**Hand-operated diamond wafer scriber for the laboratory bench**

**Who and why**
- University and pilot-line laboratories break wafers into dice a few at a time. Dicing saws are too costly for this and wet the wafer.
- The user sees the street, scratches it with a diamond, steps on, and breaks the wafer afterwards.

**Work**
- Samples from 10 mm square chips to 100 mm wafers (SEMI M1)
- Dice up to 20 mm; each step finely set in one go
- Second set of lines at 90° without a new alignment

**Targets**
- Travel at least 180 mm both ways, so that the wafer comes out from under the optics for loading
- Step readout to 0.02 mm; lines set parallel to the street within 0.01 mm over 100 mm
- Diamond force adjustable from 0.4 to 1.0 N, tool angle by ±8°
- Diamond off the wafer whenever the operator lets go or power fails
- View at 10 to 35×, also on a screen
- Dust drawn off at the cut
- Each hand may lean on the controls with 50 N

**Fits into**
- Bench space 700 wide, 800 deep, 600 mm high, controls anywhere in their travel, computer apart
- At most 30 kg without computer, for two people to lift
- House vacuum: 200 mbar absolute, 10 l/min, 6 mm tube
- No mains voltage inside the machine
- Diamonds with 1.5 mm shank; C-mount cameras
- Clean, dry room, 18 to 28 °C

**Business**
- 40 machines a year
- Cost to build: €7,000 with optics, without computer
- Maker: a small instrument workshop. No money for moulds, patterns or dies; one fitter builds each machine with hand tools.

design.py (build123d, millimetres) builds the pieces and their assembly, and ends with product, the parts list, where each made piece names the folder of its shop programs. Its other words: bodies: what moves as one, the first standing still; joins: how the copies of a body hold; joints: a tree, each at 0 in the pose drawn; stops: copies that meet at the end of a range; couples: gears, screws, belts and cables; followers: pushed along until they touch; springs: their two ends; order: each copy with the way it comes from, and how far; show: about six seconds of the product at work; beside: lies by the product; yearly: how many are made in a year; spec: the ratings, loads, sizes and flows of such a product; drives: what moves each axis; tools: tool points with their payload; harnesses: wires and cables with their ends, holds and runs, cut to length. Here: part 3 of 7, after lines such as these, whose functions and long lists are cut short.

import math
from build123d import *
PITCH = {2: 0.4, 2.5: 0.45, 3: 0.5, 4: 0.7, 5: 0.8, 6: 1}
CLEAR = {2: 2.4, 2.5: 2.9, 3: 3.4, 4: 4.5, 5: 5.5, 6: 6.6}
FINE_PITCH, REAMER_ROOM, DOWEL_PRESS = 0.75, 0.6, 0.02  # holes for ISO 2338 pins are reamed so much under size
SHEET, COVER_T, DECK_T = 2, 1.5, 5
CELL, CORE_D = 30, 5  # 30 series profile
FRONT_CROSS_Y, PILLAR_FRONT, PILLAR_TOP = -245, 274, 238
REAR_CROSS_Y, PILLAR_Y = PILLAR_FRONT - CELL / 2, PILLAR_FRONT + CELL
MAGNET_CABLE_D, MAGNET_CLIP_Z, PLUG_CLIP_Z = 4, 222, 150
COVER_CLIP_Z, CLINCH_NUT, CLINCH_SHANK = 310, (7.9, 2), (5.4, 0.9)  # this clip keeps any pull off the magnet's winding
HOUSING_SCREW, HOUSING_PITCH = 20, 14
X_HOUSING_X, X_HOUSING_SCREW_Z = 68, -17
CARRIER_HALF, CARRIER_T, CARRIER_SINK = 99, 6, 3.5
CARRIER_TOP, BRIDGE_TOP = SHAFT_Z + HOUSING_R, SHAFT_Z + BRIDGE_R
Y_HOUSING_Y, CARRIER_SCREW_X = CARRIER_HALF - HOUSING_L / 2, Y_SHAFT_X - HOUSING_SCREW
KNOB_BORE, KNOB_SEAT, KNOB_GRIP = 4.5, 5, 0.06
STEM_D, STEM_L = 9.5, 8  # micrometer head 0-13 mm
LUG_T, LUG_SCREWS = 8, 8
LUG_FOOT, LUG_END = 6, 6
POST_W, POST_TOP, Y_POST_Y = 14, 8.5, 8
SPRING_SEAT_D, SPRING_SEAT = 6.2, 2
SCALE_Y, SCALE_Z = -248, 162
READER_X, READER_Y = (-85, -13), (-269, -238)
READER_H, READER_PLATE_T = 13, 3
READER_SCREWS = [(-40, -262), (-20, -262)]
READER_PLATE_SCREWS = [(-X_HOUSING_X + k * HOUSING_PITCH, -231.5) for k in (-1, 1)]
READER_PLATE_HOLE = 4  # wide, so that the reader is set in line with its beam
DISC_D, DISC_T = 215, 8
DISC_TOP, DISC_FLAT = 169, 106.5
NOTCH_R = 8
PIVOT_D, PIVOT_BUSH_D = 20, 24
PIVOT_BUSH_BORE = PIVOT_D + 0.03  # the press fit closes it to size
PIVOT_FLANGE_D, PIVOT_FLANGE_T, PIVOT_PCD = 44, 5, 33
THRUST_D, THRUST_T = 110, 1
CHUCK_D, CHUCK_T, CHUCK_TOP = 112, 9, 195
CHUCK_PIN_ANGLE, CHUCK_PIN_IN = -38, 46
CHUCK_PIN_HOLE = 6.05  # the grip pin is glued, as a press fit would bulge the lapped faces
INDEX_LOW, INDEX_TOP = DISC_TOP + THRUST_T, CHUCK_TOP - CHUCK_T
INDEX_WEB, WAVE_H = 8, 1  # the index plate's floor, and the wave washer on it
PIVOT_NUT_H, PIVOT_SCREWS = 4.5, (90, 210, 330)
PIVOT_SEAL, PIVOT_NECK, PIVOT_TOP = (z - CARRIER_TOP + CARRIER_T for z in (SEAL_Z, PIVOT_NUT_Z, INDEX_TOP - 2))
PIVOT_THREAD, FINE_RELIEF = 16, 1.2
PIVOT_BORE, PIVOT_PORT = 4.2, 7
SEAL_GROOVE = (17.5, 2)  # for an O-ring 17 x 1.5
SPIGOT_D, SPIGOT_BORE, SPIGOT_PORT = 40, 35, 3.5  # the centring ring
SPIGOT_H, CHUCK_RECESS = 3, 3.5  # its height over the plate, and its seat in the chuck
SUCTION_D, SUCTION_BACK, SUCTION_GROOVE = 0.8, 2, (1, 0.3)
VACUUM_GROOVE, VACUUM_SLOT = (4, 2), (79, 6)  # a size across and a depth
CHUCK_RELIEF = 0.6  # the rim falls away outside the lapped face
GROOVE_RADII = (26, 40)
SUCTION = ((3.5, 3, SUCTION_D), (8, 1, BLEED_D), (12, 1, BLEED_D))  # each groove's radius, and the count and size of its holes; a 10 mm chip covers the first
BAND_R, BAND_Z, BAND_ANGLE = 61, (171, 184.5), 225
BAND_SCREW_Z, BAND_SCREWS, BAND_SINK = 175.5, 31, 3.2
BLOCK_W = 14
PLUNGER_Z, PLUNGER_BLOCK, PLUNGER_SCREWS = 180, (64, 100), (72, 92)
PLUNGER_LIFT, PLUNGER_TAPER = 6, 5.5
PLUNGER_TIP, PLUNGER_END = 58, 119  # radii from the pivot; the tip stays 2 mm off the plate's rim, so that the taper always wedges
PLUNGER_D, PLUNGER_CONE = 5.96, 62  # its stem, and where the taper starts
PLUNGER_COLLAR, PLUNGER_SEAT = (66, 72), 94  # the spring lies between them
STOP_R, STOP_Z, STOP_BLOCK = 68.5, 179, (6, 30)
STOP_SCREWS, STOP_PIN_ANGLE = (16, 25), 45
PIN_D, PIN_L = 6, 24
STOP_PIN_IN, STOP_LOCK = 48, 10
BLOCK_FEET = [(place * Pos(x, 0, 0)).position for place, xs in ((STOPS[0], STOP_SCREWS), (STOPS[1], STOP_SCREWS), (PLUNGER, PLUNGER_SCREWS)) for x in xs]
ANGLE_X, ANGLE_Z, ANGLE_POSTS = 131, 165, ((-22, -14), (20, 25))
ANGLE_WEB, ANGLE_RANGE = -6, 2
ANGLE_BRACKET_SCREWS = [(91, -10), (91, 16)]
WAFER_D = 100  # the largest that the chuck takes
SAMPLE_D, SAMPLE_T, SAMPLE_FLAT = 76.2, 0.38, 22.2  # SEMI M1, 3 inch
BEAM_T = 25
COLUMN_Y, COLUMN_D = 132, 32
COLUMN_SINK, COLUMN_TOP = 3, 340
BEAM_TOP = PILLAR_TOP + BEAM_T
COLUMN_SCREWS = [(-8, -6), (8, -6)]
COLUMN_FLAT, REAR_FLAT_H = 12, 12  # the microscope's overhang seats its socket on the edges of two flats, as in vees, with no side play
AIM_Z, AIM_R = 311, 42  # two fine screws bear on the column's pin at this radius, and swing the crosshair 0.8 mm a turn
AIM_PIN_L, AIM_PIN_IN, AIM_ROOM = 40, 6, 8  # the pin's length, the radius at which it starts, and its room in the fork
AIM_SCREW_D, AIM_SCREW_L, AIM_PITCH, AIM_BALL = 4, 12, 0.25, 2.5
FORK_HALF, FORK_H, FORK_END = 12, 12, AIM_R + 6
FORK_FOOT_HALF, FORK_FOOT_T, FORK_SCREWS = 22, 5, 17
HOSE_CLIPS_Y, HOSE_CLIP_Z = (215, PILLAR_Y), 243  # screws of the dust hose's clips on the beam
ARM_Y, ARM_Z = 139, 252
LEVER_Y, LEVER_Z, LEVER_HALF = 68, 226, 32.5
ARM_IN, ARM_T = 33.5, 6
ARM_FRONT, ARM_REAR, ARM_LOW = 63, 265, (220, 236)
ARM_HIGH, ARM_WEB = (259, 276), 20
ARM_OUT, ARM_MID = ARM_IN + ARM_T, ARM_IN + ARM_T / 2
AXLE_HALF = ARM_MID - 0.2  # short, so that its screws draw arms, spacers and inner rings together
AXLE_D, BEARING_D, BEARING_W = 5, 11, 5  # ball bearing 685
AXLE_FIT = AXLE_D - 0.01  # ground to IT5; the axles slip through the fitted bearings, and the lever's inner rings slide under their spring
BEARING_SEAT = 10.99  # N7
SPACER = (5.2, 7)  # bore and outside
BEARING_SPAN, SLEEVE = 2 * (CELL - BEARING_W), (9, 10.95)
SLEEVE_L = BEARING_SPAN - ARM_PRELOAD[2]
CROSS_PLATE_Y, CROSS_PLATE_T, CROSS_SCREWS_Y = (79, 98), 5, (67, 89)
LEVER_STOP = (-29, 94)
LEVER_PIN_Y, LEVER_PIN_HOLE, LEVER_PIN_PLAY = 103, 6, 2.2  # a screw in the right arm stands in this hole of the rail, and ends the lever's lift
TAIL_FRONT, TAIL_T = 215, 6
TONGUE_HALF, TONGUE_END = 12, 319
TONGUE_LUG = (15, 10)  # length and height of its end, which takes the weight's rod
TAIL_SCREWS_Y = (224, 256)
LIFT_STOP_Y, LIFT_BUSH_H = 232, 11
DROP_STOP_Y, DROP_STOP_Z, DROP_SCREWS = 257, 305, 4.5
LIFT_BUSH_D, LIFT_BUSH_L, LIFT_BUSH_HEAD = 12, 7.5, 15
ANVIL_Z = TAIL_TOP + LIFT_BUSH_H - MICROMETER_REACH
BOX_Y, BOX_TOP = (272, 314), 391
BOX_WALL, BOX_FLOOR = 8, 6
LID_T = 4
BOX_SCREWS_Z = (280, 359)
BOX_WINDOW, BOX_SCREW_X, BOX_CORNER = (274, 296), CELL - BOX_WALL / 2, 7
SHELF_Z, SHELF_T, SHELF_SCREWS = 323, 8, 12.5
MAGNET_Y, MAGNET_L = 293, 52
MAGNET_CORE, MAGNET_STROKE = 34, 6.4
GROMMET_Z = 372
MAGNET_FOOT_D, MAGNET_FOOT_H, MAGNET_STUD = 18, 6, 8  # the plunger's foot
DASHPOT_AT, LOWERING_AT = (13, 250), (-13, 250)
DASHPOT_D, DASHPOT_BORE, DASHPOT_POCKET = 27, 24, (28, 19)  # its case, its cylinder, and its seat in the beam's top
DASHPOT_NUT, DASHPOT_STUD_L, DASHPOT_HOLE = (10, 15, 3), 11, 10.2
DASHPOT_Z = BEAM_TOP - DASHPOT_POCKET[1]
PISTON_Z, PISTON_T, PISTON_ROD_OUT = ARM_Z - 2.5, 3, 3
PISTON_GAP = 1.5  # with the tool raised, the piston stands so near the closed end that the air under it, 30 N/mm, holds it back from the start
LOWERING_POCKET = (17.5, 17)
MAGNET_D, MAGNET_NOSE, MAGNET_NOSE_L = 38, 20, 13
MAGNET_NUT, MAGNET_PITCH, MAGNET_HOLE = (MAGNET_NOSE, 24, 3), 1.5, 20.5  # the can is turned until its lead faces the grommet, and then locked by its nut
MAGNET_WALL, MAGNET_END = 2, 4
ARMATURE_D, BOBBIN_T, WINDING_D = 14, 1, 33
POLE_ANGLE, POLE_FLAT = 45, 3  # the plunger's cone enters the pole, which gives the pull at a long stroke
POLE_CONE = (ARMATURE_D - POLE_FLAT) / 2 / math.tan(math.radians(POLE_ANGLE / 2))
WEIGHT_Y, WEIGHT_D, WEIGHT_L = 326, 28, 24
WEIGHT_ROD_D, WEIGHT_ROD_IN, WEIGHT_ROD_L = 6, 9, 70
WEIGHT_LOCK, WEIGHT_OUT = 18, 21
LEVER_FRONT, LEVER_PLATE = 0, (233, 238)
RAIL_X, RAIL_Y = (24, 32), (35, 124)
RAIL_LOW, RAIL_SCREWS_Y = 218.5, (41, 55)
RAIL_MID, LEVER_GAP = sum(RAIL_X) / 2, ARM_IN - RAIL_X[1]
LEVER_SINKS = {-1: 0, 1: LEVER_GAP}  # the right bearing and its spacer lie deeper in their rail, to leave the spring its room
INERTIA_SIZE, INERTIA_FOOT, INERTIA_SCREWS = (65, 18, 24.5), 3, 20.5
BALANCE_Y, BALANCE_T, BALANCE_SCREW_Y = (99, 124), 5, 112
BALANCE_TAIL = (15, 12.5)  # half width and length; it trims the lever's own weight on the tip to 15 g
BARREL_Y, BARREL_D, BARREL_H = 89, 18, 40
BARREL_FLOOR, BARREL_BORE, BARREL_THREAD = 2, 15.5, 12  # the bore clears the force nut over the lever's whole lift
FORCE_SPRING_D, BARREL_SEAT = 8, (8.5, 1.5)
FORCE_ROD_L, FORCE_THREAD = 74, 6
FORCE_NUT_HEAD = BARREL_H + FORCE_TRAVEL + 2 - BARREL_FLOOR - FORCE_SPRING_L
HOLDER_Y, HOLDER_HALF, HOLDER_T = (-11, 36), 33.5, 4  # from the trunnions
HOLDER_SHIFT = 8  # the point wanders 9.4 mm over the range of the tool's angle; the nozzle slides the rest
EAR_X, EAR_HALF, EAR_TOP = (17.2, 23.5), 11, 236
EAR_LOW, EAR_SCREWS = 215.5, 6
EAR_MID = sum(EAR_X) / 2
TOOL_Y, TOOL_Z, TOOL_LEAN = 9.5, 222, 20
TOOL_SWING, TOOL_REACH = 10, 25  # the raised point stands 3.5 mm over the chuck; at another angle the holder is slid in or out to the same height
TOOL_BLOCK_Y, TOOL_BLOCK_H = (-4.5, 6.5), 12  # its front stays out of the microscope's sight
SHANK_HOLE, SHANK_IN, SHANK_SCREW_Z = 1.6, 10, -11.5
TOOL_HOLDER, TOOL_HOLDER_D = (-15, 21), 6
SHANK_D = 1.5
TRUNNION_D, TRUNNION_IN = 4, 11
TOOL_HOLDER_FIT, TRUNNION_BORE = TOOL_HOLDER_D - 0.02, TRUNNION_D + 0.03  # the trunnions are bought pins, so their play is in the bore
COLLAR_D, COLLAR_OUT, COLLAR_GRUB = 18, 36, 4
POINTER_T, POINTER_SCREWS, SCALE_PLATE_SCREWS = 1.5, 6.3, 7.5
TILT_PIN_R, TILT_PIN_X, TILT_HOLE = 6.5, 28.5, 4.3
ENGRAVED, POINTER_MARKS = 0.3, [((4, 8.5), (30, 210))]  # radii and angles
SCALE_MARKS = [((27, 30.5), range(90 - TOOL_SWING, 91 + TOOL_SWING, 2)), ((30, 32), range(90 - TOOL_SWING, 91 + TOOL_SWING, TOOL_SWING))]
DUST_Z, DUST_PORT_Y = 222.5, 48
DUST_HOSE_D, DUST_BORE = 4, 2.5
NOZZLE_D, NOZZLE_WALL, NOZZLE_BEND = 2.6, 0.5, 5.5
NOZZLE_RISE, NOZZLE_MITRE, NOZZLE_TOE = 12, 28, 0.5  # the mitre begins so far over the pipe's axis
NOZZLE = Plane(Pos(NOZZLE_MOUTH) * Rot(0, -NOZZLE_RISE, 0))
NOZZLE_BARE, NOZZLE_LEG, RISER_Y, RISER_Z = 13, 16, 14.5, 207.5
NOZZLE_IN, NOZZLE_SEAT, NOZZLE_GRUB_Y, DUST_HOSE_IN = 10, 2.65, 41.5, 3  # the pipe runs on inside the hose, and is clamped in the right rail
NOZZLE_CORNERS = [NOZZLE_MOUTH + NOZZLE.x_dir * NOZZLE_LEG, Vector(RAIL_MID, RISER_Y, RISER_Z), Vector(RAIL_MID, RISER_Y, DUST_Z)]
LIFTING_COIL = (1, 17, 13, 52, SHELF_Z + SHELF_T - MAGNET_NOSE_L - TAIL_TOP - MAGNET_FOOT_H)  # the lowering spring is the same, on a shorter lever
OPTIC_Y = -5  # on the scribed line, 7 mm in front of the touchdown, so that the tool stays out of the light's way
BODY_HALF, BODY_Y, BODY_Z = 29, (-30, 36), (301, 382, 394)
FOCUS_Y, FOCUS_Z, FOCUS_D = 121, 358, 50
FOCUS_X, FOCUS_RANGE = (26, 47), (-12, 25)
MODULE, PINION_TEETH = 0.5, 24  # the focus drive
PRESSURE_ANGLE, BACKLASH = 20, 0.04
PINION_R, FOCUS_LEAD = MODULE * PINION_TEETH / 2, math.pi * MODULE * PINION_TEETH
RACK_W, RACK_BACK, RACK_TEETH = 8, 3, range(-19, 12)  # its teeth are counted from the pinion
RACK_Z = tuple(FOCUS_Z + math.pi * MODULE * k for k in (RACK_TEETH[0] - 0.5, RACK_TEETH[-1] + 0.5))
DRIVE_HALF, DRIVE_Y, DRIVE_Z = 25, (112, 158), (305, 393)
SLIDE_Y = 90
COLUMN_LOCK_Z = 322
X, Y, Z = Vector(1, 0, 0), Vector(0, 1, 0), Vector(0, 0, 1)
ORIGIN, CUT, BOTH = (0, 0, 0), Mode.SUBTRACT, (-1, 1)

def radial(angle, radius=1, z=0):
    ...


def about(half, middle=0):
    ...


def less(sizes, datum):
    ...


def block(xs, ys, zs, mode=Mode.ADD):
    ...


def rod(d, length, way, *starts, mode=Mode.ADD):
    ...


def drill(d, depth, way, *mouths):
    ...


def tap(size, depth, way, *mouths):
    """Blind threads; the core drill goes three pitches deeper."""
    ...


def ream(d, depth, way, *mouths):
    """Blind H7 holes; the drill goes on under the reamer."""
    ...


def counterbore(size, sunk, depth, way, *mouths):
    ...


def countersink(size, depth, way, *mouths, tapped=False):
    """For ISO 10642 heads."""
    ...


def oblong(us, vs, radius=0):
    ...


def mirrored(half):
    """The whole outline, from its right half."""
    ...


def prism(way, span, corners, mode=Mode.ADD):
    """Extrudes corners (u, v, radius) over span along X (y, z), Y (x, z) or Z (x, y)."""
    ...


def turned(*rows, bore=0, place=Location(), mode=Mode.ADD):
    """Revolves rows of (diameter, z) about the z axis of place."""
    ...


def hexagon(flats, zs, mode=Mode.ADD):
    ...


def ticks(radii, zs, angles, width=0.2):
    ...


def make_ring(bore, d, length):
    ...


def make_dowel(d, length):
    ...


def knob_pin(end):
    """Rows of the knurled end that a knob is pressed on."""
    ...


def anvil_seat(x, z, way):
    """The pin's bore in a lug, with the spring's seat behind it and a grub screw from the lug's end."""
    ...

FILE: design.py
def make_reader_plate():
    with BuildPart() as plate:
        prism(Z, (0, READER_PLATE_T), oblong((-X_HOUSING_X - 20, READER_X[1] - 2), (-19, 21.5), 2))
        countersink(3, READER_PLATE_T, Z, *((x, y - SCALE_Y, 0) for x, y in READER_SCREWS))
        drill(READER_PLATE_HOLE, READER_PLATE_T, Z, *((x, y - SCALE_Y, 0) for x, y in READER_PLATE_SCREWS))
    return plate.part


# ---- Rotary table
def make_hollow_pivot():
    """z = 0 under the carrier. The vacuum rises through it"""
    d, (low, high), relief = PIVOT_D - 0.04, about(SEAL_GROOVE[1] / 2, PIVOT_SEAL), PIVOT_THREAD - FINE_RELIEF
    with BuildPart() as pivot:
        turned((PIVOT_FLANGE_D, -PIVOT_FLANGE_T), (PIVOT_FLANGE_D, 0), (d, 0), (d, low), (SEAL_GROOVE[0], low), (SEAL_GROOVE[0], high), (d, high),
               (d, PIVOT_NECK - 0.5), (d - 0.5, PIVOT_NECK), (relief, PIVOT_NECK), (relief, PIVOT_NECK + FINE_RELIEF), (PIVOT_THREAD, PIVOT_NECK + FINE_RELIEF),
               (PIVOT_THREAD, PIVOT_TOP - 0.5), (PIVOT_THREAD - 1, PIVOT_TOP), bore=PIVOT_BORE)
        drill(5, PIVOT_PORT, Z, (0, 0, -PIVOT_FLANGE_T))
        drill(CLEAR[4], PIVOT_FLANGE_T, -Z, *(radial(angle, PIVOT_PCD / 2) for angle in PIVOT_SCREWS))
    return pivot.part


def make_pivot_bush():
    with BuildPart() as bush:
        turned((PIVOT_BUSH_D - 0.4, 0), (PIVOT_BUSH_D + 0.04, 0.6), (PIVOT_BUSH_D + 0.04, INDEX_WEB), bore=PIVOT_BUSH_BORE)
        turned((PIVOT_D + 0.8, 0), (PIVOT_BUSH_BORE, 1), mode=CUT)  # lead-in for the O-ring
    return bush.part

def make_thrust_washer():
    return make_ring(PIVOT_D + 0.3, THRUST_D, THRUST_T)


def make_pivot_nut():
    """M16 x 0.75, for a pin spanner."""
    with BuildPart() as nut:
        turned((29, 0), (29, PIVOT_NUT_H - 0.5), (28, PIVOT_NUT_H), bore=PIVOT_THREAD)
        drill(3, PIVOT_NUT_H, Z, (-11.25, 0, 0), (11.25, 0, 0))
    return nut.part


def make_angle_disc():
    """z = 0 on its top. The notches give way to the carrier's screws."""
    low = CARRIER_TOP + THRUST_T - DISC_TOP
    with BuildPart() as disc:
        turned((THRUST_D, low), (THRUST_D, -DISC_T), (DISC_D, -DISC_T), (DISC_D, 0), bore=PIVOT_BUSH_D)
        drill(2 * NOTCH_R, DISC_T, -Z, *((x, y, 0) for x in about(CARRIER_SCREW_X) for y in about(Y_HOUSING_Y - HOUSING_PITCH)))
        block((DISC_FLAT, DISC_D / 2), about(20), (-DISC_T, 0), CUT)
        tap(3, 8, -X, *((DISC_FLAT, y, -DISC_T / 2) for y in about(LUG_SCREWS)))
        counterbore(3, 3, DISC_T, Z, *(point - Z * DISC_T for point in BLOCK_FEET))
    return disc.part


def make_angle_lug():
    """From the flat on the disc's rim."""
    reach = ANGLE_X - DISC_FLAT
    with BuildPart() as lug:
        block((0, LUG_FOOT + 3), about(LUG_SCREWS + 5), about(DISC_T / 2))
        block((0, reach + LUG_END), about(LUG_T / 2), about(DISC_T / 2))
        counterbore(3, 3, LUG_FOOT + 3, -X, *((LUG_FOOT + 3, y, 0) for y in about(LUG_SCREWS)))
        anvil_seat(reach, 0, X)
    return lug.part


def make_angle_bracket():
    """About the angle micrometer's axis; its tab lies under the carrier."""
    (front, rear), seat = ANGLE_POSTS, CARRIER_TOP - CARRIER_T - ANGLE_Z
    with BuildPart() as bracket:
        prism(X, about(POST_W / 2), [(front[0], seat), (front[0], POST_TOP), (front[1], POST_TOP), (front[1], ANGLE_WEB), (rear[0], ANGLE_WEB), (rear[0], POST_TOP), (rear[1], POST_TOP), (rear[1], seat)])
        block((ANGLE_BRACKET_SCREWS[0][0] - 7 - ANGLE_X, POST_W / 2), (front[0], rear[1]), (seat - 7, seat))
        drill(STEM_D, STEM_L, Y, (0, front[0], 0))
        drill(3, POST_TOP, Z, (0, sum(front) / 2, 0))
        drill(SPRING_SEAT_D, SPRING_SEAT, Y, (0, rear[0], 0))
        drill(4, 7, -Z, *((x - ANGLE_X, y, seat) for x, y in ANGLE_BRACKET_SCREWS))
    return bracket.part


def make_index_plate():
    """The vacuum in its grooves holds the chuck down, and so keeps its rough alignment"""
    top, (width, depth) = INDEX_TOP - INDEX_LOW, VACUUM_GROOVE
    with BuildPart() as plate:
        turned((CHUCK_D, 0), (CHUCK_D, top), bore=PIVOT_BUSH_D)
        drill(SPIGOT_D, top - INDEX_WEB, Z, (0, 0, INDEX_WEB))
        for radius in GROOVE_RADII:
            turned((2 * radius + width, top - depth), (2 * radius + width, top), bore=2 * radius - width, mode=CUT)
        with BuildSketch(Plane.XY.offset(top)):
            SlotCenterToCenter(VACUUM_SLOT[0], width)
        extrude(amount=-VACUUM_SLOT[1], mode=CUT)
        drill(PIN_D - DOWEL_PRESS, CHUCK_D / 2 - STOP_PIN_IN + REAMER_ROOM, -radial(STOP_PIN_ANGLE), radial(STOP_PIN_ANGLE, CHUCK_D / 2, STOP_Z - INDEX_LOW))
        for angle in about(BAND_SCREWS, BAND_ANGLE):
            tap(3, 8, -radial(angle), radial(angle, CHUCK_D / 2, BAND_SCREW_Z - INDEX_LOW))
    return plate.part


def make_centring_ring():
    """Pressed into the index plate, whose top is z = 0. The chuck turns on it, and its ports feed the vacuum slot"""
    low, tight, free = INDEX_LOW + INDEX_WEB - INDEX_TOP, SPIGOT_D + 0.05, SPIGOT_D - 0.06
    with BuildPart() as ring:
        turned((SPIGOT_D - 0.4, low), (tight, low + 0.6), (tight, -0.5), (free, -0.5), (free, SPIGOT_H - 0.8), (SPIGOT_D - 1, SPIGOT_H), bore=SPIGOT_BORE)
        drill(SPIGOT_PORT, 2 * SPIGOT_D, X, (-SPIGOT_D, 0, -SPIGOT_PORT))
    return ring.part


def plunger_cone(radius):
    """The taper's diameter at this radius from the pivot."""
    return PLUNGER_D + 2 * (radius - PLUNGER_CONE) / PLUNGER_TAPER


def make_index_band():
    """A quarter ring about +x; the plunger's taper wedges one end or the other, and so presses the plate on its stop."""
    height = BAND_Z[1] - BAND_Z[0]
    end = [tuple(radial(45, r) + radial(-45, plunger_cone(r) / 2))[:2] for r in (50, 70)]
    with BuildPart() as band:
        turned((2 * BAND_R, 0), (2 * BAND_R, height), bore=CHUCK_D)
        prism(Z, (0, height), [*end, (100, 0), *((x, -y) for x, y in reversed(end))], Mode.INTERSECT)
        for angle in about(BAND_SCREWS):
            counterbore(3, BAND_SINK, 6, -radial(angle), radial(angle, BAND_R, BAND_SCREW_Z - BAND_Z[0]))
    return band.part


def round_topped(xs, height):
    block(xs, about(BLOCK_W / 2), (-height, 0))
    rod(BLOCK_W, xs[1] - xs[0], X, (xs[0], 0, 0))


def make_stop_block():
    """About its stop screw along x; x = 0 at the stop pin's middle."""
    height = STOP_Z - DISC_TOP
    with BuildPart() as stop:
        round_topped(STOP_BLOCK, height)
        drill(5, STOP_BLOCK[1], X, ORIGIN)
        drill(3, BLOCK_W / 2, Y, (STOP_LOCK, 0, 0))
        drill(3, height, -Z, *((x, 0, 0) for x in STOP_SCREWS))
    return stop.part


def make_plunger_block():
    """About the plunger along x; x is the radius from the pivot."""
    height = PLUNGER_Z - DISC_TOP
    with BuildPart() as guide:
        round_topped(PLUNGER_BLOCK, height)
        drill(6, PLUNGER_BLOCK[1], X, ORIGIN)
        drill(8, PLUNGER_SEAT, X, ORIGIN)
        drill(9, PLUNGER_COLLAR[1] + PLUNGER_LIFT, X, ORIGIN)
        drill(3, height, -Z, *((x, 0, 0) for x in PLUNGER_SCREWS))
    return guide.part


def make_index_plunger():
    """z is the radius from the pivot."""
    with BuildPart() as plunger:
        turned((plunger_cone(PLUNGER_TIP), PLUNGER_TIP), (PLUNGER_D, PLUNGER_CONE), (PLUNGER_D, PLUNGER_COLLAR[0]), (8.95, PLUNGER_COLLAR[0]), (8.95, PLUNGER_COLLAR[1]),
               (PLUNGER_D, PLUNGER_COLLAR[1]), (PLUNGER_D, PLUNGER_END - KNOB_SEAT), *knob_pin(PLUNGER_END))
    return plunger.part


def make_chuck():
    """Takes a 100 mm wafer to SEMI M1; both faces are lapped parallel before it is coated. All that lies within a covered groove is drawn down."""
    width, depth = SUCTION_GROOVE
    with BuildPart() as chuck:
        turned((CHUCK_D, 0), (CHUCK_D, CHUCK_T - CHUCK_RELIEF), (WAFER_D + 3, CHUCK_T))
        drill(SPIGOT_D, CHUCK_RECESS, Z, ORIGIN)
        for radius, count, d in SUCTION:
            holes = [radial(360 * k / count, radius) for k in range(count)]
            turned((2 * radius + width, CHUCK_T - depth), (2 * radius + width, CHUCK_T), bore=2 * radius - width, mode=CUT)
            drill(SUCTION_BACK, CHUCK_T - 2, Z, *holes)
            drill(d, CHUCK_T, Z, *holes)
        drill(CHUCK_PIN_HOLE, CHUCK_D / 2 - CHUCK_PIN_IN + REAMER_ROOM, -radial(CHUCK_PIN_ANGLE), radial(CHUCK_PIN_ANGLE, CHUCK_D / 2, CHUCK_T / 2))
    return chuck.part


def make_wafer():
    """Half a wafer, cleaved along y."""
    flat = math.sqrt(SAMPLE_D ** 2 - SAMPLE_FLAT ** 2) / 2
    with BuildPart() as wafer:
        rod(SAMPLE_D, SAMPLE_T, Z, ORIGIN)
        block((-flat, 0), about(SAMPLE_D), (0, SAMPLE_T), Mode.INTERSECT)
    return wafer.part


# ---- Scribing head
def make_head_beam():
    """From the pillar's top, under the column's axis."""
    axle, cores = (ARM_Y - COLUMN_Y, ARM_Z - PILLAR_TOP), about(CELL / 2, PILLAR_Y - COLUMN_Y)
    with BuildPart() as beam:
        block(about(CELL), (0, PILLAR_Y + CELL - COLUMN_Y), (0, BEAM_T))
        rod(2 * CELL, BEAM_T, Z, ORIGIN)
        drill(COLUMN_D, COLUMN_SINK, -Z, (0, 0, BEAM_T))
        counterbore(5, 7, BEAM_T, Z, *((x, y, 0) for x, y in COLUMN_SCREWS))
        drill(BEARING_SEAT, 2 * CELL, X, (-CELL, *axle))
        drill(BEARING_D, BEARING_W + 1, -X, (CELL, *axle))  # H7, for the bearing that slides
        drill(4, axle[1], Z, (0, axle[0], 0))  # locks the bearing sleeve
        drill(CLEAR[6], BEAM_T, Z, *((x, cores[0], 0) for x in about(CELL / 2)))
        counterbore(6, 6.5, BEAM_T, -Z, *((x, cores[1], BEAM_T) for x in about(CELL / 2)))
        ream(PIN_D - DOWEL_PRESS, BEAM_TOP - ANVIL_Z + PIN_L, -Z, (0, LIFT_STOP_Y - COLUMN_Y, BEAM_T))
        tap(4, 8, -X, *((CELL, y - COLUMN_Y, HOSE_CLIP_Z - PILLAR_TOP) for y in HOSE_CLIPS_Y))
        drill(*LOWERING_POCKET, -Z, (LOWERING_AT[0], LOWERING_AT[1] - COLUMN_Y, BEAM_T))
        for d, depth in ((DASHPOT_HOLE, BEAM_T), DASHPOT_POCKET):
            drill(d, depth, -Z, (DASHPOT_AT[0], DASHPOT_AT[1] - COLUMN_Y, BEAM_T))
    return beam.part


def make_column():
    socket, pin, height = less((DRIVE_Z[0], AIM_Z, COLUMN_TOP), BEAM_TOP - COLUMN_SINK)
    with BuildPart() as column:
        turned((COLUMN_D - 1, 0), (COLUMN_D - 0.04, 0.5), (COLUMN_D - 0.04, height - 1), (COLUMN_D - 2, height))
        tap(5, 12, Z, *((x, y, 0) for x, y in COLUMN_SCREWS))
        block(about(COLUMN_D / 2), (-COLUMN_D, -COLUMN_FLAT), (socket, height), CUT)
        block(about(COLUMN_D / 2), (COLUMN_FLAT, COLUMN_D), (height - REAR_FLAT_H, height), CUT)
        ream(PIN_D - DOWEL_PRESS, COLUMN_D / 2 - AIM_PIN_IN, -Y, (0, COLUMN_D / 2, pin))
    return column.part


def make_aiming_fork():
    """About the column's pin, with y = 0 on the column's axis; its foot is screwed to the back of the focus housing"""
    back = DRIVE_Y[1] - COLUMN_Y
    with BuildPart() as fork:
        block(about(FORK_FOOT_HALF), (back, back + FORK_FOOT_T), about(FORK_H / 2))
        block(about(FORK_HALF), (back, FORK_END), about(FORK_H / 2))
        drill(AIM_ROOM, FORK_END, Y, ORIGIN)
        drill(CLEAR[4], FORK_FOOT_T, Y, *((x, back, 0) for x in about(FORK_SCREWS)))
        drill(AIM_SCREW_D, 2 * FORK_HALF, X, (-FORK_HALF, AIM_R, 0))
    return fork.part


def make_aiming_screw():
    """z = 0 on the tip of its hardened ball."""
    neck = AIM_BALL / 2 - 0.25
    with BuildPart() as screw:
        turned((AIM_SCREW_D - 0.8, neck), (AIM_SCREW_D, neck + 0.4), (AIM_SCREW_D, AIM_SCREW_L))
        with Locations((0, 0, AIM_BALL / 2)):
            Sphere(AIM_BALL / 2)
        hexagon(AIM_SCREW_D / 2, (AIM_SCREW_L - 2.5, AIM_SCREW_L), CUT)
    return screw.part


def cranked_arm(side):
    """About the arm's axle; side is where its outer face looks."""
    (front, rear), low, high, web = less((ARM_FRONT, ARM_REAR), ARM_Y), less(ARM_LOW, ARM_Z), less(ARM_HIGH, ARM_Z), ARM_WEB / 2
    pin = (LEVER_Y - ARM_Y, LEVER_Z - ARM_Z)
    prism(X, about(ARM_T / 2), [(front, low[0], 3), (web, low[0], 5), (web, high[0], 3), (rear, high[0]), (rear, high[1]), (-web, high[1], 3), (-web, low[1], 3), (front, low[1])])
    drill(AXLE_D, ARM_T, X, (-ARM_T / 2, 0, 0), (-ARM_T / 2, *pin))
    drill(10, ARM_T / 2, X * side, ORIGIN)
    drill(3, LEVER_Y - ARM_FRONT, -Y, (0, *pin))
    for d, depth in ((2.5, 5.7), (2.5 - PITCH[2.5], 6.5)):  # the front thread stops short of the lever axle's bore
        drill(d, depth, -Z, *((0, y - ARM_Y, low[1]) for y in CROSS_SCREWS_Y))
    tap(3, 8, -Z, *((0, y - ARM_Y, high[1]) for y in TAIL_SCREWS_Y))


def make_left_arm():
    with BuildPart() as arm:
        cranked_arm(-1)
    return arm.part


def make_right_arm():
    with BuildPart() as arm:
        cranked_arm(1)
        countersink(3, ARM_T, -X, (ARM_T / 2, LEVER_PIN_Y - ARM_Y, LEVER_Z - ARM_Z), tapped=True)
    return arm.part


def make_arm_axle():
    with BuildPart() as axle:
        turned((AXLE_D - 0.4, -AXLE_HALF), (AXLE_FIT, 0.3 - AXLE_HALF), (AXLE_FIT, AXLE_HALF - 0.3), (AXLE_D - 0.4, AXLE_HALF))
        for side in BOTH:
            tap(3, 7, Z * -side, (0, 0, side * AXLE_HALF))
    return axle.part


def make_lever_axle():
    return make_dowel(AXLE_FIT, 2 * ARM_OUT)


def make_arm_spacer():
    return make_ring(*SPACER, ARM_IN - CELL)


def make_bearing_tube():
    return make_ring(*SPACER, BEARING_SPAN)


def make_bearing_sleeve():
    return make_ring(*SLEEVE, SLEEVE_L)


def make_lever_spacer():
    return make_ring(*SPACER, LEVER_GAP)


def make_cross_plate():
    """Joins the arms' front ends; about the spring barrel."""
    front, (start, end) = ARM_FRONT - BARREL_Y, less(CROSS_PLATE_Y, BARREL_Y)
    with BuildPart() as plate:
        prism(Z, (0, CROSS_PLATE_T), mirrored([(ARM_IN, start, 2), (ARM_IN, front), (ARM_OUT, front), (ARM_OUT, end)]))
        drill(BARREL_THREAD, CROSS_PLATE_T, Z, ORIGIN)
        drill(4, CROSS_PLATE_T, Z, (LEVER_STOP[0], LEVER_STOP[1] - BARREL_Y, 0))
        drill(CLEAR[2.5], CROSS_PLATE_T, Z, *((x, y - BARREL_Y, 0) for x in about(ARM_MID) for y in CROSS_SCREWS_Y))
    return plate.part


def make_tail_plate():
    """Joins the arms' rear ends; about the spot on its tongue where the magnet's plunger bears."""
    front, rear, end = less((TAIL_FRONT, ARM_REAR, TONGUE_END), MAGNET_Y)
    with BuildPart() as plate:
        prism(Z, (0, TAIL_T), mirrored([(ARM_OUT, front), (ARM_OUT, rear), (TONGUE_HALF, rear, 3), (TONGUE_HALF, end)]))
        block(about(TONGUE_HALF), (end - TONGUE_LUG[0], end), (0, TONGUE_LUG[1]))
        drill(LIFT_BUSH_D, TAIL_T, Z, (0, LIFT_STOP_Y - MAGNET_Y, 0))
        drill(CLEAR[3], TAIL_T, Z, *((x, y - MAGNET_Y, 0) for x in about(ARM_MID) for y in TAIL_SCREWS_Y))
        drill(CLEAR[3], TAIL_T, Z, (DASHPOT_AT[0], DASHPOT_AT[1] - MAGNET_Y, 0))
        tap(WEIGHT_ROD_D, WEIGHT_ROD_IN + 2, -Y, (0, end, TONGUE_LUG[1] / 2))
    return plate.part


def make_dashpot_case():
    """z = 0 on its shoulder; the cylinder is open at the top. The needle screw in the stud sets the flow of air to the closed end."""
    end, top = -DASHPOT_STUD_L, DASHPOT_POCKET[1]
    with BuildPart() as case:
        turned((DASHPOT_NUT[0], end), (DASHPOT_NUT[0], 0), (DASHPOT_D - 1, 0), (DASHPOT_D, 0.5), (DASHPOT_D, top))
        drill(DASHPOT_BORE, top, Z, (0, 0, PISTON_Z - PISTON_T / 2 - PISTON_GAP - DASHPOT_Z))
        turned((6, end), (6, end + 2), bore=5, mode=CUT)
        block(about(2.8), about(0.4), (end, end + 1), CUT)
    return case.part


def make_dashpot_piston():
    seat = ARM_HIGH[1] - PISTON_Z
    with BuildPart() as piston:
        Sphere(DASHPOT_BORE / 2 - 0.03)
        rod(DASHPOT_BORE, PISTON_T, Z, (0, 0, -PISTON_T / 2), mode=Mode.INTERSECT)
        turned((2, 0), (2, seat), (3, seat), (3, seat + TAIL_T + PISTON_ROD_OUT))
        hexagon(5.5, (seat - 3, seat))
    return piston.part


def make_micrometer_bush():
    tight = LIFT_BUSH_D + 0.04
    with BuildPart() as bush:
        turned((LIFT_BUSH_D - 0.4, -LIFT_BUSH_L), (tight, 0.5 - LIFT_BUSH_L), (tight, 0), (LIFT_BUSH_HEAD, 0), (LIFT_BUSH_HEAD, LIFT_BUSH_H), bore=STEM_D)
        drill(3, LIFT_BUSH_HEAD / 2, X, (0, 0, LIFT_BUSH_H - STEM_L / 2))
    return bush.part


def make_counterweight():
    with BuildPart() as weight:
        turned((WEIGHT_D - 2, 0), (WEIGHT_D, 1), (WEIGHT_D, WEIGHT_L - 1), (WEIGHT_D - 2, WEIGHT_L), bore=WEIGHT_ROD_D)
        drill(CLEAR[WEIGHT_ROD_D], WEIGHT_L / 2, -Z, (0, 0, WEIGHT_L))
        drill(3, WEIGHT_D / 2, X, (0, 0, WEIGHT_LOCK))
        drill(CLEAR[3], 5, -X, (WEIGHT_D / 2, 0, WEIGHT_LOCK))
    return weight.part


def make_magnet_housing():
    """A U that stands on the beam, about the magnet's axis."""
    top, inner, ys = BOX_TOP - LID_T - BEAM_TOP, CELL - BOX_WALL, less(BOX_Y, MAGNET_Y)
    with BuildPart() as housing:
        prism(Y, ys, mirrored([(CELL, 0), (CELL, top), (inner, top), (inner, BOX_FLOOR, BOX_CORNER)]))
        counterbore(6, BOX_CORNER + 2, BOX_CORNER + BOX_FLOOR, -Z, *((x, PILLAR_Y - CELL / 2 - MAGNET_Y, BOX_CORNER + BOX_FLOOR) for x in about(CELL / 2)))
        for side in BOTH:
            counterbore(3, 3, BOX_WALL, X * -side, *((side * CELL, y, SHELF_Z + SHELF_T / 2 - BEAM_TOP) for y in about(SHELF_SCREWS)))
            tap(3, 8, Y * -side, *((x, side * ys[1], z - BEAM_TOP) for x in about(BOX_SCREW_X) for z in BOX_SCREWS_Z))
        tap(3, 8, -Z, *((x, 0, top) for x in about(BOX_SCREW_X)))
    return housing.part


def housing_cover():
    block(about(CELL), (0, SHEET), (0, BOX_TOP - BEAM_TOP))
    prism(Y, (0, SHEET), oblong(about(TONGUE_HALF + 4), less(BOX_WINDOW, BEAM_TOP), 1), CUT)
    drill(CLEAR[3], SHEET, Y, *((x, 0, z - BEAM_TOP) for x in about(BOX_SCREW_X) for z in BOX_SCREWS_Z))


def make_magnet_front_cover():
    with BuildPart() as cover:
        housing_cover()
        drill(CLEAR[3], SHEET, Y, *((x, 0, DROP_STOP_Z - STEM_L / 2 - BEAM_TOP) for x in about(DROP_SCREWS)))
    return cover.part


def make_magnet_rear_cover():
    with BuildPart() as cover:
        housing_cover()
        drill(8, SHEET, Y, (0, 0, GROMMET_Z - BEAM_TOP))
        drill(CLINCH_SHANK[0], SHEET, Y, (CELL / 2, 0, COVER_CLIP_Z - BEAM_TOP))
    return cover.part


def make_magnet_lid():
    with BuildPart() as lid:
        block(about(CELL), less(BOX_Y, MAGNET_Y), (-LID_T, 0))
        countersink(3, LID_T, -Z, *((x, 0, 0) for x in about(BOX_SCREW_X)))
    return lid.part


def make_magnet_shelf():
    half = CELL - BOX_WALL
    with BuildPart() as shelf:
        block(about(half), about(18), (0, SHELF_T))
        drill(MAGNET_HOLE, SHELF_T, Z, ORIGIN)
        for side in BOTH:
            tap(3, 8, X * -side, *((side * half, y, SHELF_T / 2) for y in about(SHELF_SCREWS)))
    return shelf.part


def make_magnet_case():
    """The iron can of a tubular solenoid; its threaded nose points down from z = 0, and its end seats the lifting spring."""
    with BuildPart() as case:
        turned((MAGNET_NOSE, -MAGNET_NOSE_L), (MAGNET_NOSE, 0), (MAGNET_D, 0), (MAGNET_D, MAGNET_L - 1), (MAGNET_D - 2, MAGNET_L), bore=ARMATURE_D + 0.1)
        drill(MAGNET_D - 2 * MAGNET_WALL, MAGNET_L, Z, (0, 0, MAGNET_END))
        drill(MAGNET_CABLE_D + 0.2, MAGNET_D, Y, (0, 0, GROMMET_Z - SHELF_Z - SHELF_T))
    return case.part


def make_magnet_pole():
    """Closes the can, and draws the plunger up."""
    lid, core, seat = MAGNET_D - 2 * MAGNET_WALL, ARMATURE_D + 0.1, MAGNET_CORE + MAGNET_STROKE
    with BuildPart() as pole:
        turned((core, seat - POLE_CONE + 1), (core, MAGNET_L - MAGNET_END), (lid, MAGNET_L - MAGNET_END), (lid, MAGNET_L))
        turned((ARMATURE_D, seat - POLE_CONE), (POLE_FLAT, seat), mode=CUT)
    return pole.part


def winding_room(d, mode=Mode.ADD):
    turned((d, MAGNET_END + BOBBIN_T), (d, MAGNET_L - MAGNET_END - BOBBIN_T), bore=ARMATURE_D + 2 * BOBBIN_T, mode=mode)


def make_magnet_bobbin():
    d = MAGNET_D - 2 * MAGNET_WALL
    with BuildPart() as bobbin:
        turned((d, MAGNET_END), (d, MAGNET_L - MAGNET_END), bore=ARMATURE_D + 0.1)
        winding_room(MAGNET_D, CUT)
    return bobbin.part


def make_magnet_winding():
    """3200 turns of 0.28 mm wire. At the full stroke it pulls 14 N when cold, and 9 N when 60 K warmer."""
    with BuildPart() as winding:
        winding_room(WINDING_D)
    return winding.part


def make_magnet_plunger():
    """z = 0 on its tapped end."""
    length = LIFTING_COIL[-1] + MAGNET_NOSE_L + MAGNET_CORE
    with BuildPart() as plunger:
        turned((ARMATURE_D, 0), (ARMATURE_D, length - POLE_CONE), (POLE_FLAT, length))
        tap(5, MAGNET_STUD + 2, Z, ORIGIN)
    return plunger.part


def make_plunger_foot():
    """Screwed into the magnet's plunger with thread locker; its flange seats the lifting spring, and its tip bears on the tongue."""
    relief = 5 - FINE_RELIEF
    with BuildPart() as foot:
        turned((2, -MAGNET_FOOT_H), (6, 0.5 - MAGNET_FOOT_H), (6, -2), (MAGNET_FOOT_D, -1.5), (MAGNET_FOOT_D, 0),
               (relief, 0), (relief, FINE_RELIEF), (5, FINE_RELIEF), (5, MAGNET_STUD - 0.6), (relief, MAGNET_STUD))
    return foot.part


def make_grommet(bore, hole, wall):
    with BuildPart() as grommet:
        turned((hole + 3, -1.5), (hole + 3, 0), (hole, 0), (hole, wall), (hole + 3, wall), (hole + 3, wall + 1.5), bore=bore)
    return grommet.part


def make_stop_bracket():
    """About the micrometer that limits the descent; z = 0 on its top."""
    back = BOX_Y[0] - SHEET - DROP_STOP_Y
    with BuildPart() as bracket:
        prism(Z, (-STEM_L, 0), mirrored([(POST_TOP, -8, 3), (POST_TOP, back)]))
        drill(STEM_D, STEM_L, -Z, ORIGIN)
        drill(3, POST_TOP, X, (0, 0, -STEM_L / 2))
        tap(3, 7, -Y, *((x, back, -STEM_L / 2) for x in about(DROP_SCREWS)))
    return bracket.part


def make_lever_plate():
    """About the tool lever's axle, as are the lever's rails."""
    zs, front, fork = less(LEVER_PLATE, LEVER_Z), LEVER_FRONT - LEVER_Y, TOOL_Y + HOLDER_Y[1] + HOLDER_SHIFT / 2 + 2 - LEVER_Y
    with BuildPart() as plate:
        prism(Z, zs, mirrored([(RAIL_X[0], fork, 3), (RAIL_X[0], front), (LEVER_HALF, front), (LEVER_HALF, INERTIA_SIZE[1] / 2)]))
        drill(3, zs[1] - zs[0], Z, *((x, TOOL_Y - LEVER_Y, zs[0]) for x in about(RAIL_MID)))
        drill(4, zs[1] - zs[0], Z, *((x, 0, zs[0]) for x in about(INERTIA_SCREWS)))
        countersink(3, zs[1] - zs[0], -Z, *((x, y - LEVER_Y, zs[1]) for x in about(RAIL_MID) for y in RAIL_SCREWS_Y))
    return plate.part


def lever_rail(side):
    half, zs = (RAIL_X[1] - RAIL_X[0]) / 2, less((RAIL_LOW, LEVER_PLATE[0]), LEVER_Z)
    block(about(half), less(RAIL_Y, LEVER_Y), zs)
    drill(8, 2 * half, X, (-half, 0, 0))
    drill(BEARING_SEAT, BEARING_W + LEVER_SINKS[side], X * -side, (side * half, 0, 0))
    tap(3, 6, -Z, *((0, y - LEVER_Y, zs[1]) for y in RAIL_SCREWS_Y))
    tap(3, 7, Z, (0, BALANCE_SCREW_Y - LEVER_Y, zs[0]))


def make_left_rail():
    with BuildPart() as rail:
        lever_rail(-1)
    return rail.part

def make_right_rail():
    """The dust passes through it, so that the trailing hose leaves near the axle"""
    mouth, port = (0, RAIL_Y[0] - LEVER_Y, DUST_Z - LEVER_Z), (RAIL_X[1] - RAIL_MID, DUST_PORT_Y - LEVER_Y, DUST_Z - LEVER_Z)
    with BuildPart() as rail:
        lever_rail(1)
        drill(LEVER_PIN_HOLE, RAIL_X[1] - RAIL_X[0], -X, (port[0], LEVER_PIN_Y - LEVER_Y, LEVER_PIN_PLAY - (LEVER_PIN_HOLE - 3) / 2))
        drill(DUST_HOSE_D, DUST_HOSE_IN, Y, mouth)
        drill(NOZZLE_SEAT, DUST_PORT_Y + 2 - RAIL_Y[0], Y, mouth)
        drill(2, port[0], X, (0, NOZZLE_GRUB_Y - LEVER_Y, port[2]))
        drill(3, 5, -X, port)
        drill(DUST_BORE, 6, -X, port)
    return rail.part


def make_inertia_block():
    """Sits over the axle and keeps the diamond from bouncing."""
    width, depth, height = INERTIA_SIZE
    with BuildPart() as mass:
        block(about(width / 2), about(depth / 2), (INERTIA_FOOT, INERTIA_FOOT + height))
        block(about(INERTIA_SCREWS + 6), about(depth / 2), (0, INERTIA_FOOT))
        drill(CLEAR[4], INERTIA_FOOT + height, Z, *((x, 0, 0) for x in about(INERTIA_SCREWS)))
    return mass.part


def make_balance_plate():
    """About the force rod; z = 0 under the rails."""
    start, end = less(BALANCE_Y, BARREL_Y)
    with BuildPart() as plate:
        prism(Z, (-BALANCE_T, 0), mirrored([(6, -6, 3), (6, start, 3), (LEVER_HALF, start), (LEVER_HALF, end),
                                            (BALANCE_TAIL[0], end, 3), (BALANCE_TAIL[0], end + BALANCE_TAIL[1])]))
        drill(3, BALANCE_T, -Z, ORIGIN)
        countersink(3, BALANCE_T, Z, *((x, BALANCE_SCREW_Y - BARREL_Y, -BALANCE_T) for x in about(RAIL_MID)))
    return plate.part


def make_spring_barrel():
    relief = BARREL_THREAD - FINE_RELIEF
    with BuildPart() as barrel:
        turned((BARREL_THREAD - 1, -CROSS_PLATE_T), (BARREL_THREAD, 0.5 - CROSS_PLATE_T), (BARREL_THREAD, -FINE_RELIEF), (relief, -FINE_RELIEF), (relief, 0),
               (BARREL_D, 0), (BARREL_D, BARREL_H), bore=6)
        drill(*BARREL_SEAT, Z, (0, 0, BARREL_FLOOR))
        drill(BARREL_BORE, BARREL_H, Z, (0, 0, BARREL_FLOOR + BARREL_SEAT[1]))
    return barrel.part


def make_force_nut():
    """Screwed down the force rod, it squeezes the spring, which lifts the lever's rear and so loads the tip. A grub screw in its head ends the travel"""
    head, top, spigot = FORCE_NUT_HEAD, FORCE_NUT_HEAD + 5, FORCE_SPRING_D - 1.6
    with BuildPart() as nut:
        turned((spigot, -2), (spigot, 0), (FORCE_SPRING_D, 0), (FORCE_SPRING_D, head), (14, head), (14, top - 0.5), (13, top), bore=3)
        drill(4 - PITCH[4], top - FORCE_THREAD, -Z, (0, 0, top))
        drill(4, FORCE_THREAD, -Z, (0, 0, top))
    return nut.part


def make_holder_plate():
    """Over the tool's trunnions; z = 0 on the lever plate. Its slots bring the point back to the dust nozzle when the tool's angle is changed."""
    ys, low = HOLDER_Y, EAR_TOP - LEVER_PLATE[1]
    with BuildPart() as plate:
        block(about(HOLDER_HALF), ys, (0, HOLDER_T))
        block(about(EAR_X[1]), ys, (low, 0))
        prism(Z, (low, HOLDER_T), mirrored([(EAR_X[0], ys[0]), (EAR_X[0], 25, 14)]), CUT)
        with BuildSketch():
            with Locations(*((x, 0) for x in about(RAIL_MID))):
                SlotCenterToCenter(HOLDER_SHIFT, CLEAR[3], rotation=90)
        extrude(amount=HOLDER_T, mode=CUT)
        counterbore(2, 2.5, HOLDER_T - low, -Z, *((x, y, HOLDER_T) for x in about(EAR_MID) for y in about(EAR_SCREWS)))
        tap(2.5, 5, X, *((-HOLDER_HALF, y, HOLDER_T / 2) for y in about(SCALE_PLATE_SCREWS)))
    return plate.part


def make_ear():
    """About the trunnion."""
    half, (low, top) = (EAR_X[1] - EAR_X[0]) / 2, less((EAR_LOW, EAR_TOP), TOOL_Z)
    with BuildPart() as ear:
        prism(X, about(half), mirrored([(EAR_HALF, low, 6), (EAR_HALF, top)]))
        drill(TRUNNION_BORE, 2 * half, X, (-half, 0, 0))
        drill(3, EAR_HALF, -Y, ORIGIN)
        drill(TILT_HOLE, 2 * half, X, (-half, TILT_PIN_R, 0))  # limits the tilt
        tap(2, 6, -Z, *((0, y, top) for y in about(EAR_SCREWS)))
    return ear.part


def make_tool_block():
    """About the trunnions along x and the tool along z."""
    half = EAR_X[0] - 0.05
    with BuildPart() as swivel:
        block(about(half), TOOL_BLOCK_Y, about(TOOL_BLOCK_H / 2))
        drill(TOOL_HOLDER_D, TOOL_BLOCK_H, Z, (0, 0, -TOOL_BLOCK_H / 2))
        drill(3, TOOL_BLOCK_Y[1], Y, ORIGIN)
        drill(TRUNNION_D - DOWEL_PRESS, 2 * half, X, (-half, 0, 0))
    return swivel.part


def make_tool_holder():
    low, top = TOOL_HOLDER
    with BuildPart() as holder:
        turned((TOOL_HOLDER_D - 1, low), (TOOL_HOLDER_FIT, low + 0.5), (TOOL_HOLDER_FIT, top - 0.5), (TOOL_HOLDER_D - 1, top))
        drill(SHANK_HOLE, SHANK_IN, Z, (0, 0, low))
        drill(2, TOOL_HOLDER_D, -X, (TOOL_HOLDER_D / 2, 0, SHANK_SCREW_Z))
    return holder.part


def make_diamond_tool():
    """A brazed diamond with a 90 degree point, which is z = 0."""
    with BuildPart() as tool:
        turned((0.05, 0), (0.8, 0.4), (SHANK_D, 1.6), (SHANK_D, TOOL_REACH + TOOL_HOLDER[0] + SHANK_IN))
    return tool.part


def make_collar():
    """z = 0 under the pointer."""
    length = COLLAR_OUT - EAR_X[1] - 0.1
    with BuildPart() as collar:
        turned((COLLAR_D, 0), (COLLAR_D, length), bore=TRUNNION_D)
        drill(3, COLLAR_D / 2, X, (0, 0, COLLAR_GRUB))
        tap(2.5, 5.5, Z, *((0, y, 0) for y in about(POINTER_SCREWS)))
        drill(2 - DOWEL_PRESS, TILT_PIN_X - EAR_X[1] - 0.1, -Z, (-TILT_PIN_R, 0, length))
    return collar.part


def make_pointer():
    with BuildPart() as pointer:
        rod(COLLAR_D, POINTER_T, Z, ORIGIN)
        prism(Z, (0, POINTER_T), mirrored([(5.5, 6), (2, 11, 4), (2, 26), (0.3, 29)]))
        drill(7, POINTER_T, Z, ORIGIN)
        drill(CLEAR[2.5], POINTER_T, Z, *((0, y, 0) for y in about(POINTER_SCREWS)))
        for radii, angles in POINTER_MARKS:
            ticks(radii, (POINTER_T - ENGRAVED, POINTER_T), angles)
    return pointer.part


def make_angle_scale():
    """About the trunnion; a tick for every two degrees."""
    low, rim, screws = EAR_TOP - TOOL_Z - 0.5, 32.5, LEVER_PLATE[1] + HOLDER_T / 2 - TOOL_Z
    with BuildPart() as dial:
        rod(2 * rim, SHEET, Z, ORIGIN)
        block(about(EAR_HALF), (low, rim), (0, SHEET), Mode.INTERSECT)
        countersink(2.5, SHEET, -Z, *((x, screws, SHEET) for x in about(SCALE_PLATE_SCREWS)))
        for radii, angles in SCALE_MARKS:
            ticks(radii, (SHEET - ENGRAVED, SHEET), angles)
    return dial.part


def nozzle_path(start, sunk):
    """The corners of the dust pipe, from so far along its first leg to so deep in the right rail."""
    return [X * start, *(NOZZLE.to_local_coords(corner) for corner in (*NOZZLE_CORNERS, Vector(RAIL_MID, RAIL_Y[0] + sunk, DUST_Z)))]


def bent_tube(d, bore, corners):
    with BuildLine(mode=Mode.PRIVATE) as way:
        FilletPolyline(*corners, radius=NOZZLE_BEND)
    with BuildSketch(Plane.YZ.offset(corners[0].X), mode=Mode.PRIVATE) as section:
        Circle(d / 2)
        Circle(bore / 2, mode=CUT)
    sweep(section.sketch, path=way.line)


def make_dust_nozzle():
    """One stiff pipe from the rail to the point. Its first leg lies along x, and its mouth is cut aslant to face the wafer."""
    with BuildPart() as nozzle:
        bent_tube(NOZZLE_D, NOZZLE_D - 2 * NOZZLE_WALL, nozzle_path(0, NOZZLE_IN))
        split(bisect_by=Plane(origin=Z * NOZZLE_TOE, z_dir=Z.rotate(Axis.Y, NOZZLE_MITRE)), keep=Keep.TOP)
    return nozzle.part


def make_dust_hose():
    """Pushed over the nozzle's bends; its end seals the pipe in the right rail."""
    with BuildPart() as hose:
        bent_tube(DUST_HOSE_D, NOZZLE_D, nozzle_path(NOZZLE_BARE, DUST_HOSE_IN))
    return hose.part


# ---- Microscope, as bought; heights are from the bench
def make_focus_housing():
    """About the column."""
    ys = less(DRIVE_Y, COLUMN_Y)
    with BuildPart() as housing:
        prism(Z, DRIVE_Z, oblong(about(DRIVE_HALF), ys, 2))
        prism(Z, DRIVE_Z, mirrored([(10.05, ys[0]), (12.05, ys[0] + 3.05)]), CUT)  # dovetail
        drill(COLUMN_D, COLUMN_TOP - DRIVE_Z[0], Z, (0, 0, DRIVE_Z[0]))
        drill(10.1, 2 * DRIVE_HALF, X, (-DRIVE_HALF, FOCUS_Y - COLUMN_Y, FOCUS_Z))
        drill(2 * PINION_R + 3 * MODULE, RACK_W + 1, X, (-RACK_W / 2 - 0.5, FOCUS_Y - COLUMN_Y, FOCUS_Z))
        block(about(RACK_W / 2 + 0.5), (ys[0], FOCUS_Y - COLUMN_Y - PINION_R + 1.2 * MODULE), DRIVE_Z, CUT)
        drill(6, ys[1], Y, (0, 0, COLUMN_LOCK_Z))
        block(about(AIM_ROOM / 2), (0, ys[1]), (DRIVE_Z[0], AIM_Z), CUT)  # passes over the column's pin
        drill(AIM_ROOM, ys[1], Y, (0, 0, AIM_Z))
        tap(4, 9, -Y, *((x, ys[1], AIM_Z) for x in about(FORK_SCREWS)))
        for side in BOTH:  # seam of the column socket
            block((side * DRIVE_HALF, side * (DRIVE_HALF - 0.4)), ys, about(0.3, COLUMN_LOCK_Z), CUT)
    return housing.part


def make_focus_slide():
    """About the optical axis, as are the zoom body and the prism head."""
    front, back = less((SLIDE_Y, DRIVE_Y[0]), OPTIC_Y)
    with BuildPart() as slide:
        prism(Z, (325, 398), mirrored([(19, front, 1), (19, back - 0.05), (9.95, back - 0.05), (11.95, back + 3)]))
        prism(Z, (347, 380), mirrored([(22, BODY_Y[1]), (22, BODY_Y[1] + 18), (18, BODY_Y[1] + 24), (18, front)]))
        block(about(16), (front, front + 8), (381, 391), CUT)  # window over the carrier
        block(about(RACK_W / 2), (back, back + 3), RACK_Z, CUT)
        for side in BOTH:
            drill(7, 1, X * -side, (side * 19, front + 11, 385))
    return slide.part


def knob_shaft(d, xs):
    """A shaft along z with a hub and cap at each end."""
    half = [(10, xs[0]), (d - 8, xs[0]), (d - 8, xs[1] - 1), (d - 3, xs[1] - 1), (d - 3, xs[1]), (d - 6, xs[1] + 0.5)]
    turned(*((size, -z) for size, z in reversed(half)), *half)


def pinion_teeth(z):
    """Involute teeth round the shaft at z; a gap between them points along x."""
    slope = math.radians(PRESSURE_ANGLE)
    base, root = PINION_R * math.cos(slope), PINION_R - 1.25 * MODULE
    foot = (math.pi * MODULE / 2 - BACKLASH) / (2 * PINION_R) + math.tan(slope) - slope
    flank = [radial(math.degrees(foot - math.tan(math.acos(base / r)) + math.acos(base / r)), r) for r in (base, PINION_R, PINION_R + MODULE)]
    with BuildSketch(mode=Mode.PRIVATE) as tooth:
        with BuildLine():
            Polyline((root - 0.2, 0), (root - 0.2, flank[0].Y), flank[0])
            ThreePointArc(*flank)
            Line(flank[-1], (flank[-1].X, 0))
            mirror(about=Plane.XZ)
        make_face()
    with BuildSketch(Plane.XY.offset(z), mode=Mode.PRIVATE) as wheel:
        Circle(root)
        with PolarLocations(0, PINION_TEETH, 180 / PINION_TEETH):
            add(tooth.sketch)
    extrude(wheel.sketch, amount=RACK_W / 2 - 0.5, both=True)


def rack_bar(x, pinion_y, pinion_z, counted, zs):
    """An upright rack in front of its pinion."""
    line_y, pitch = pinion_y - PINION_R - OPTIC_Y, math.pi * MODULE
    flank = [(line_y + rise, pitch / 4 - rise * math.tan(math.radians(PRESSURE_ANGLE))) for rise in (-1.25 * MODULE, MODULE)]
    teeth = [(y, pinion_z + k * pitch + side * half) for k in counted for side in BOTH for y, half in flank[::-side]]
    prism(X, about(RACK_W / 2, x), [(line_y - RACK_BACK, zs[0]), (flank[0][0], zs[0]), *teeth, (flank[0][0], zs[1]), (line_y - RACK_BACK, zs[1])])


def make_focus_pinion():
    with BuildPart() as pinion:
        knob_shaft(FOCUS_D, FOCUS_X)
        pinion_teeth(0)
    return pinion.part


def make_focus_rack():
    """Let into the slide's dovetail."""
    with BuildPart() as rack:
        rack_bar(0, FOCUS_Y, FOCUS_Z, RACK_TEETH, RACK_Z)
    return rack.part
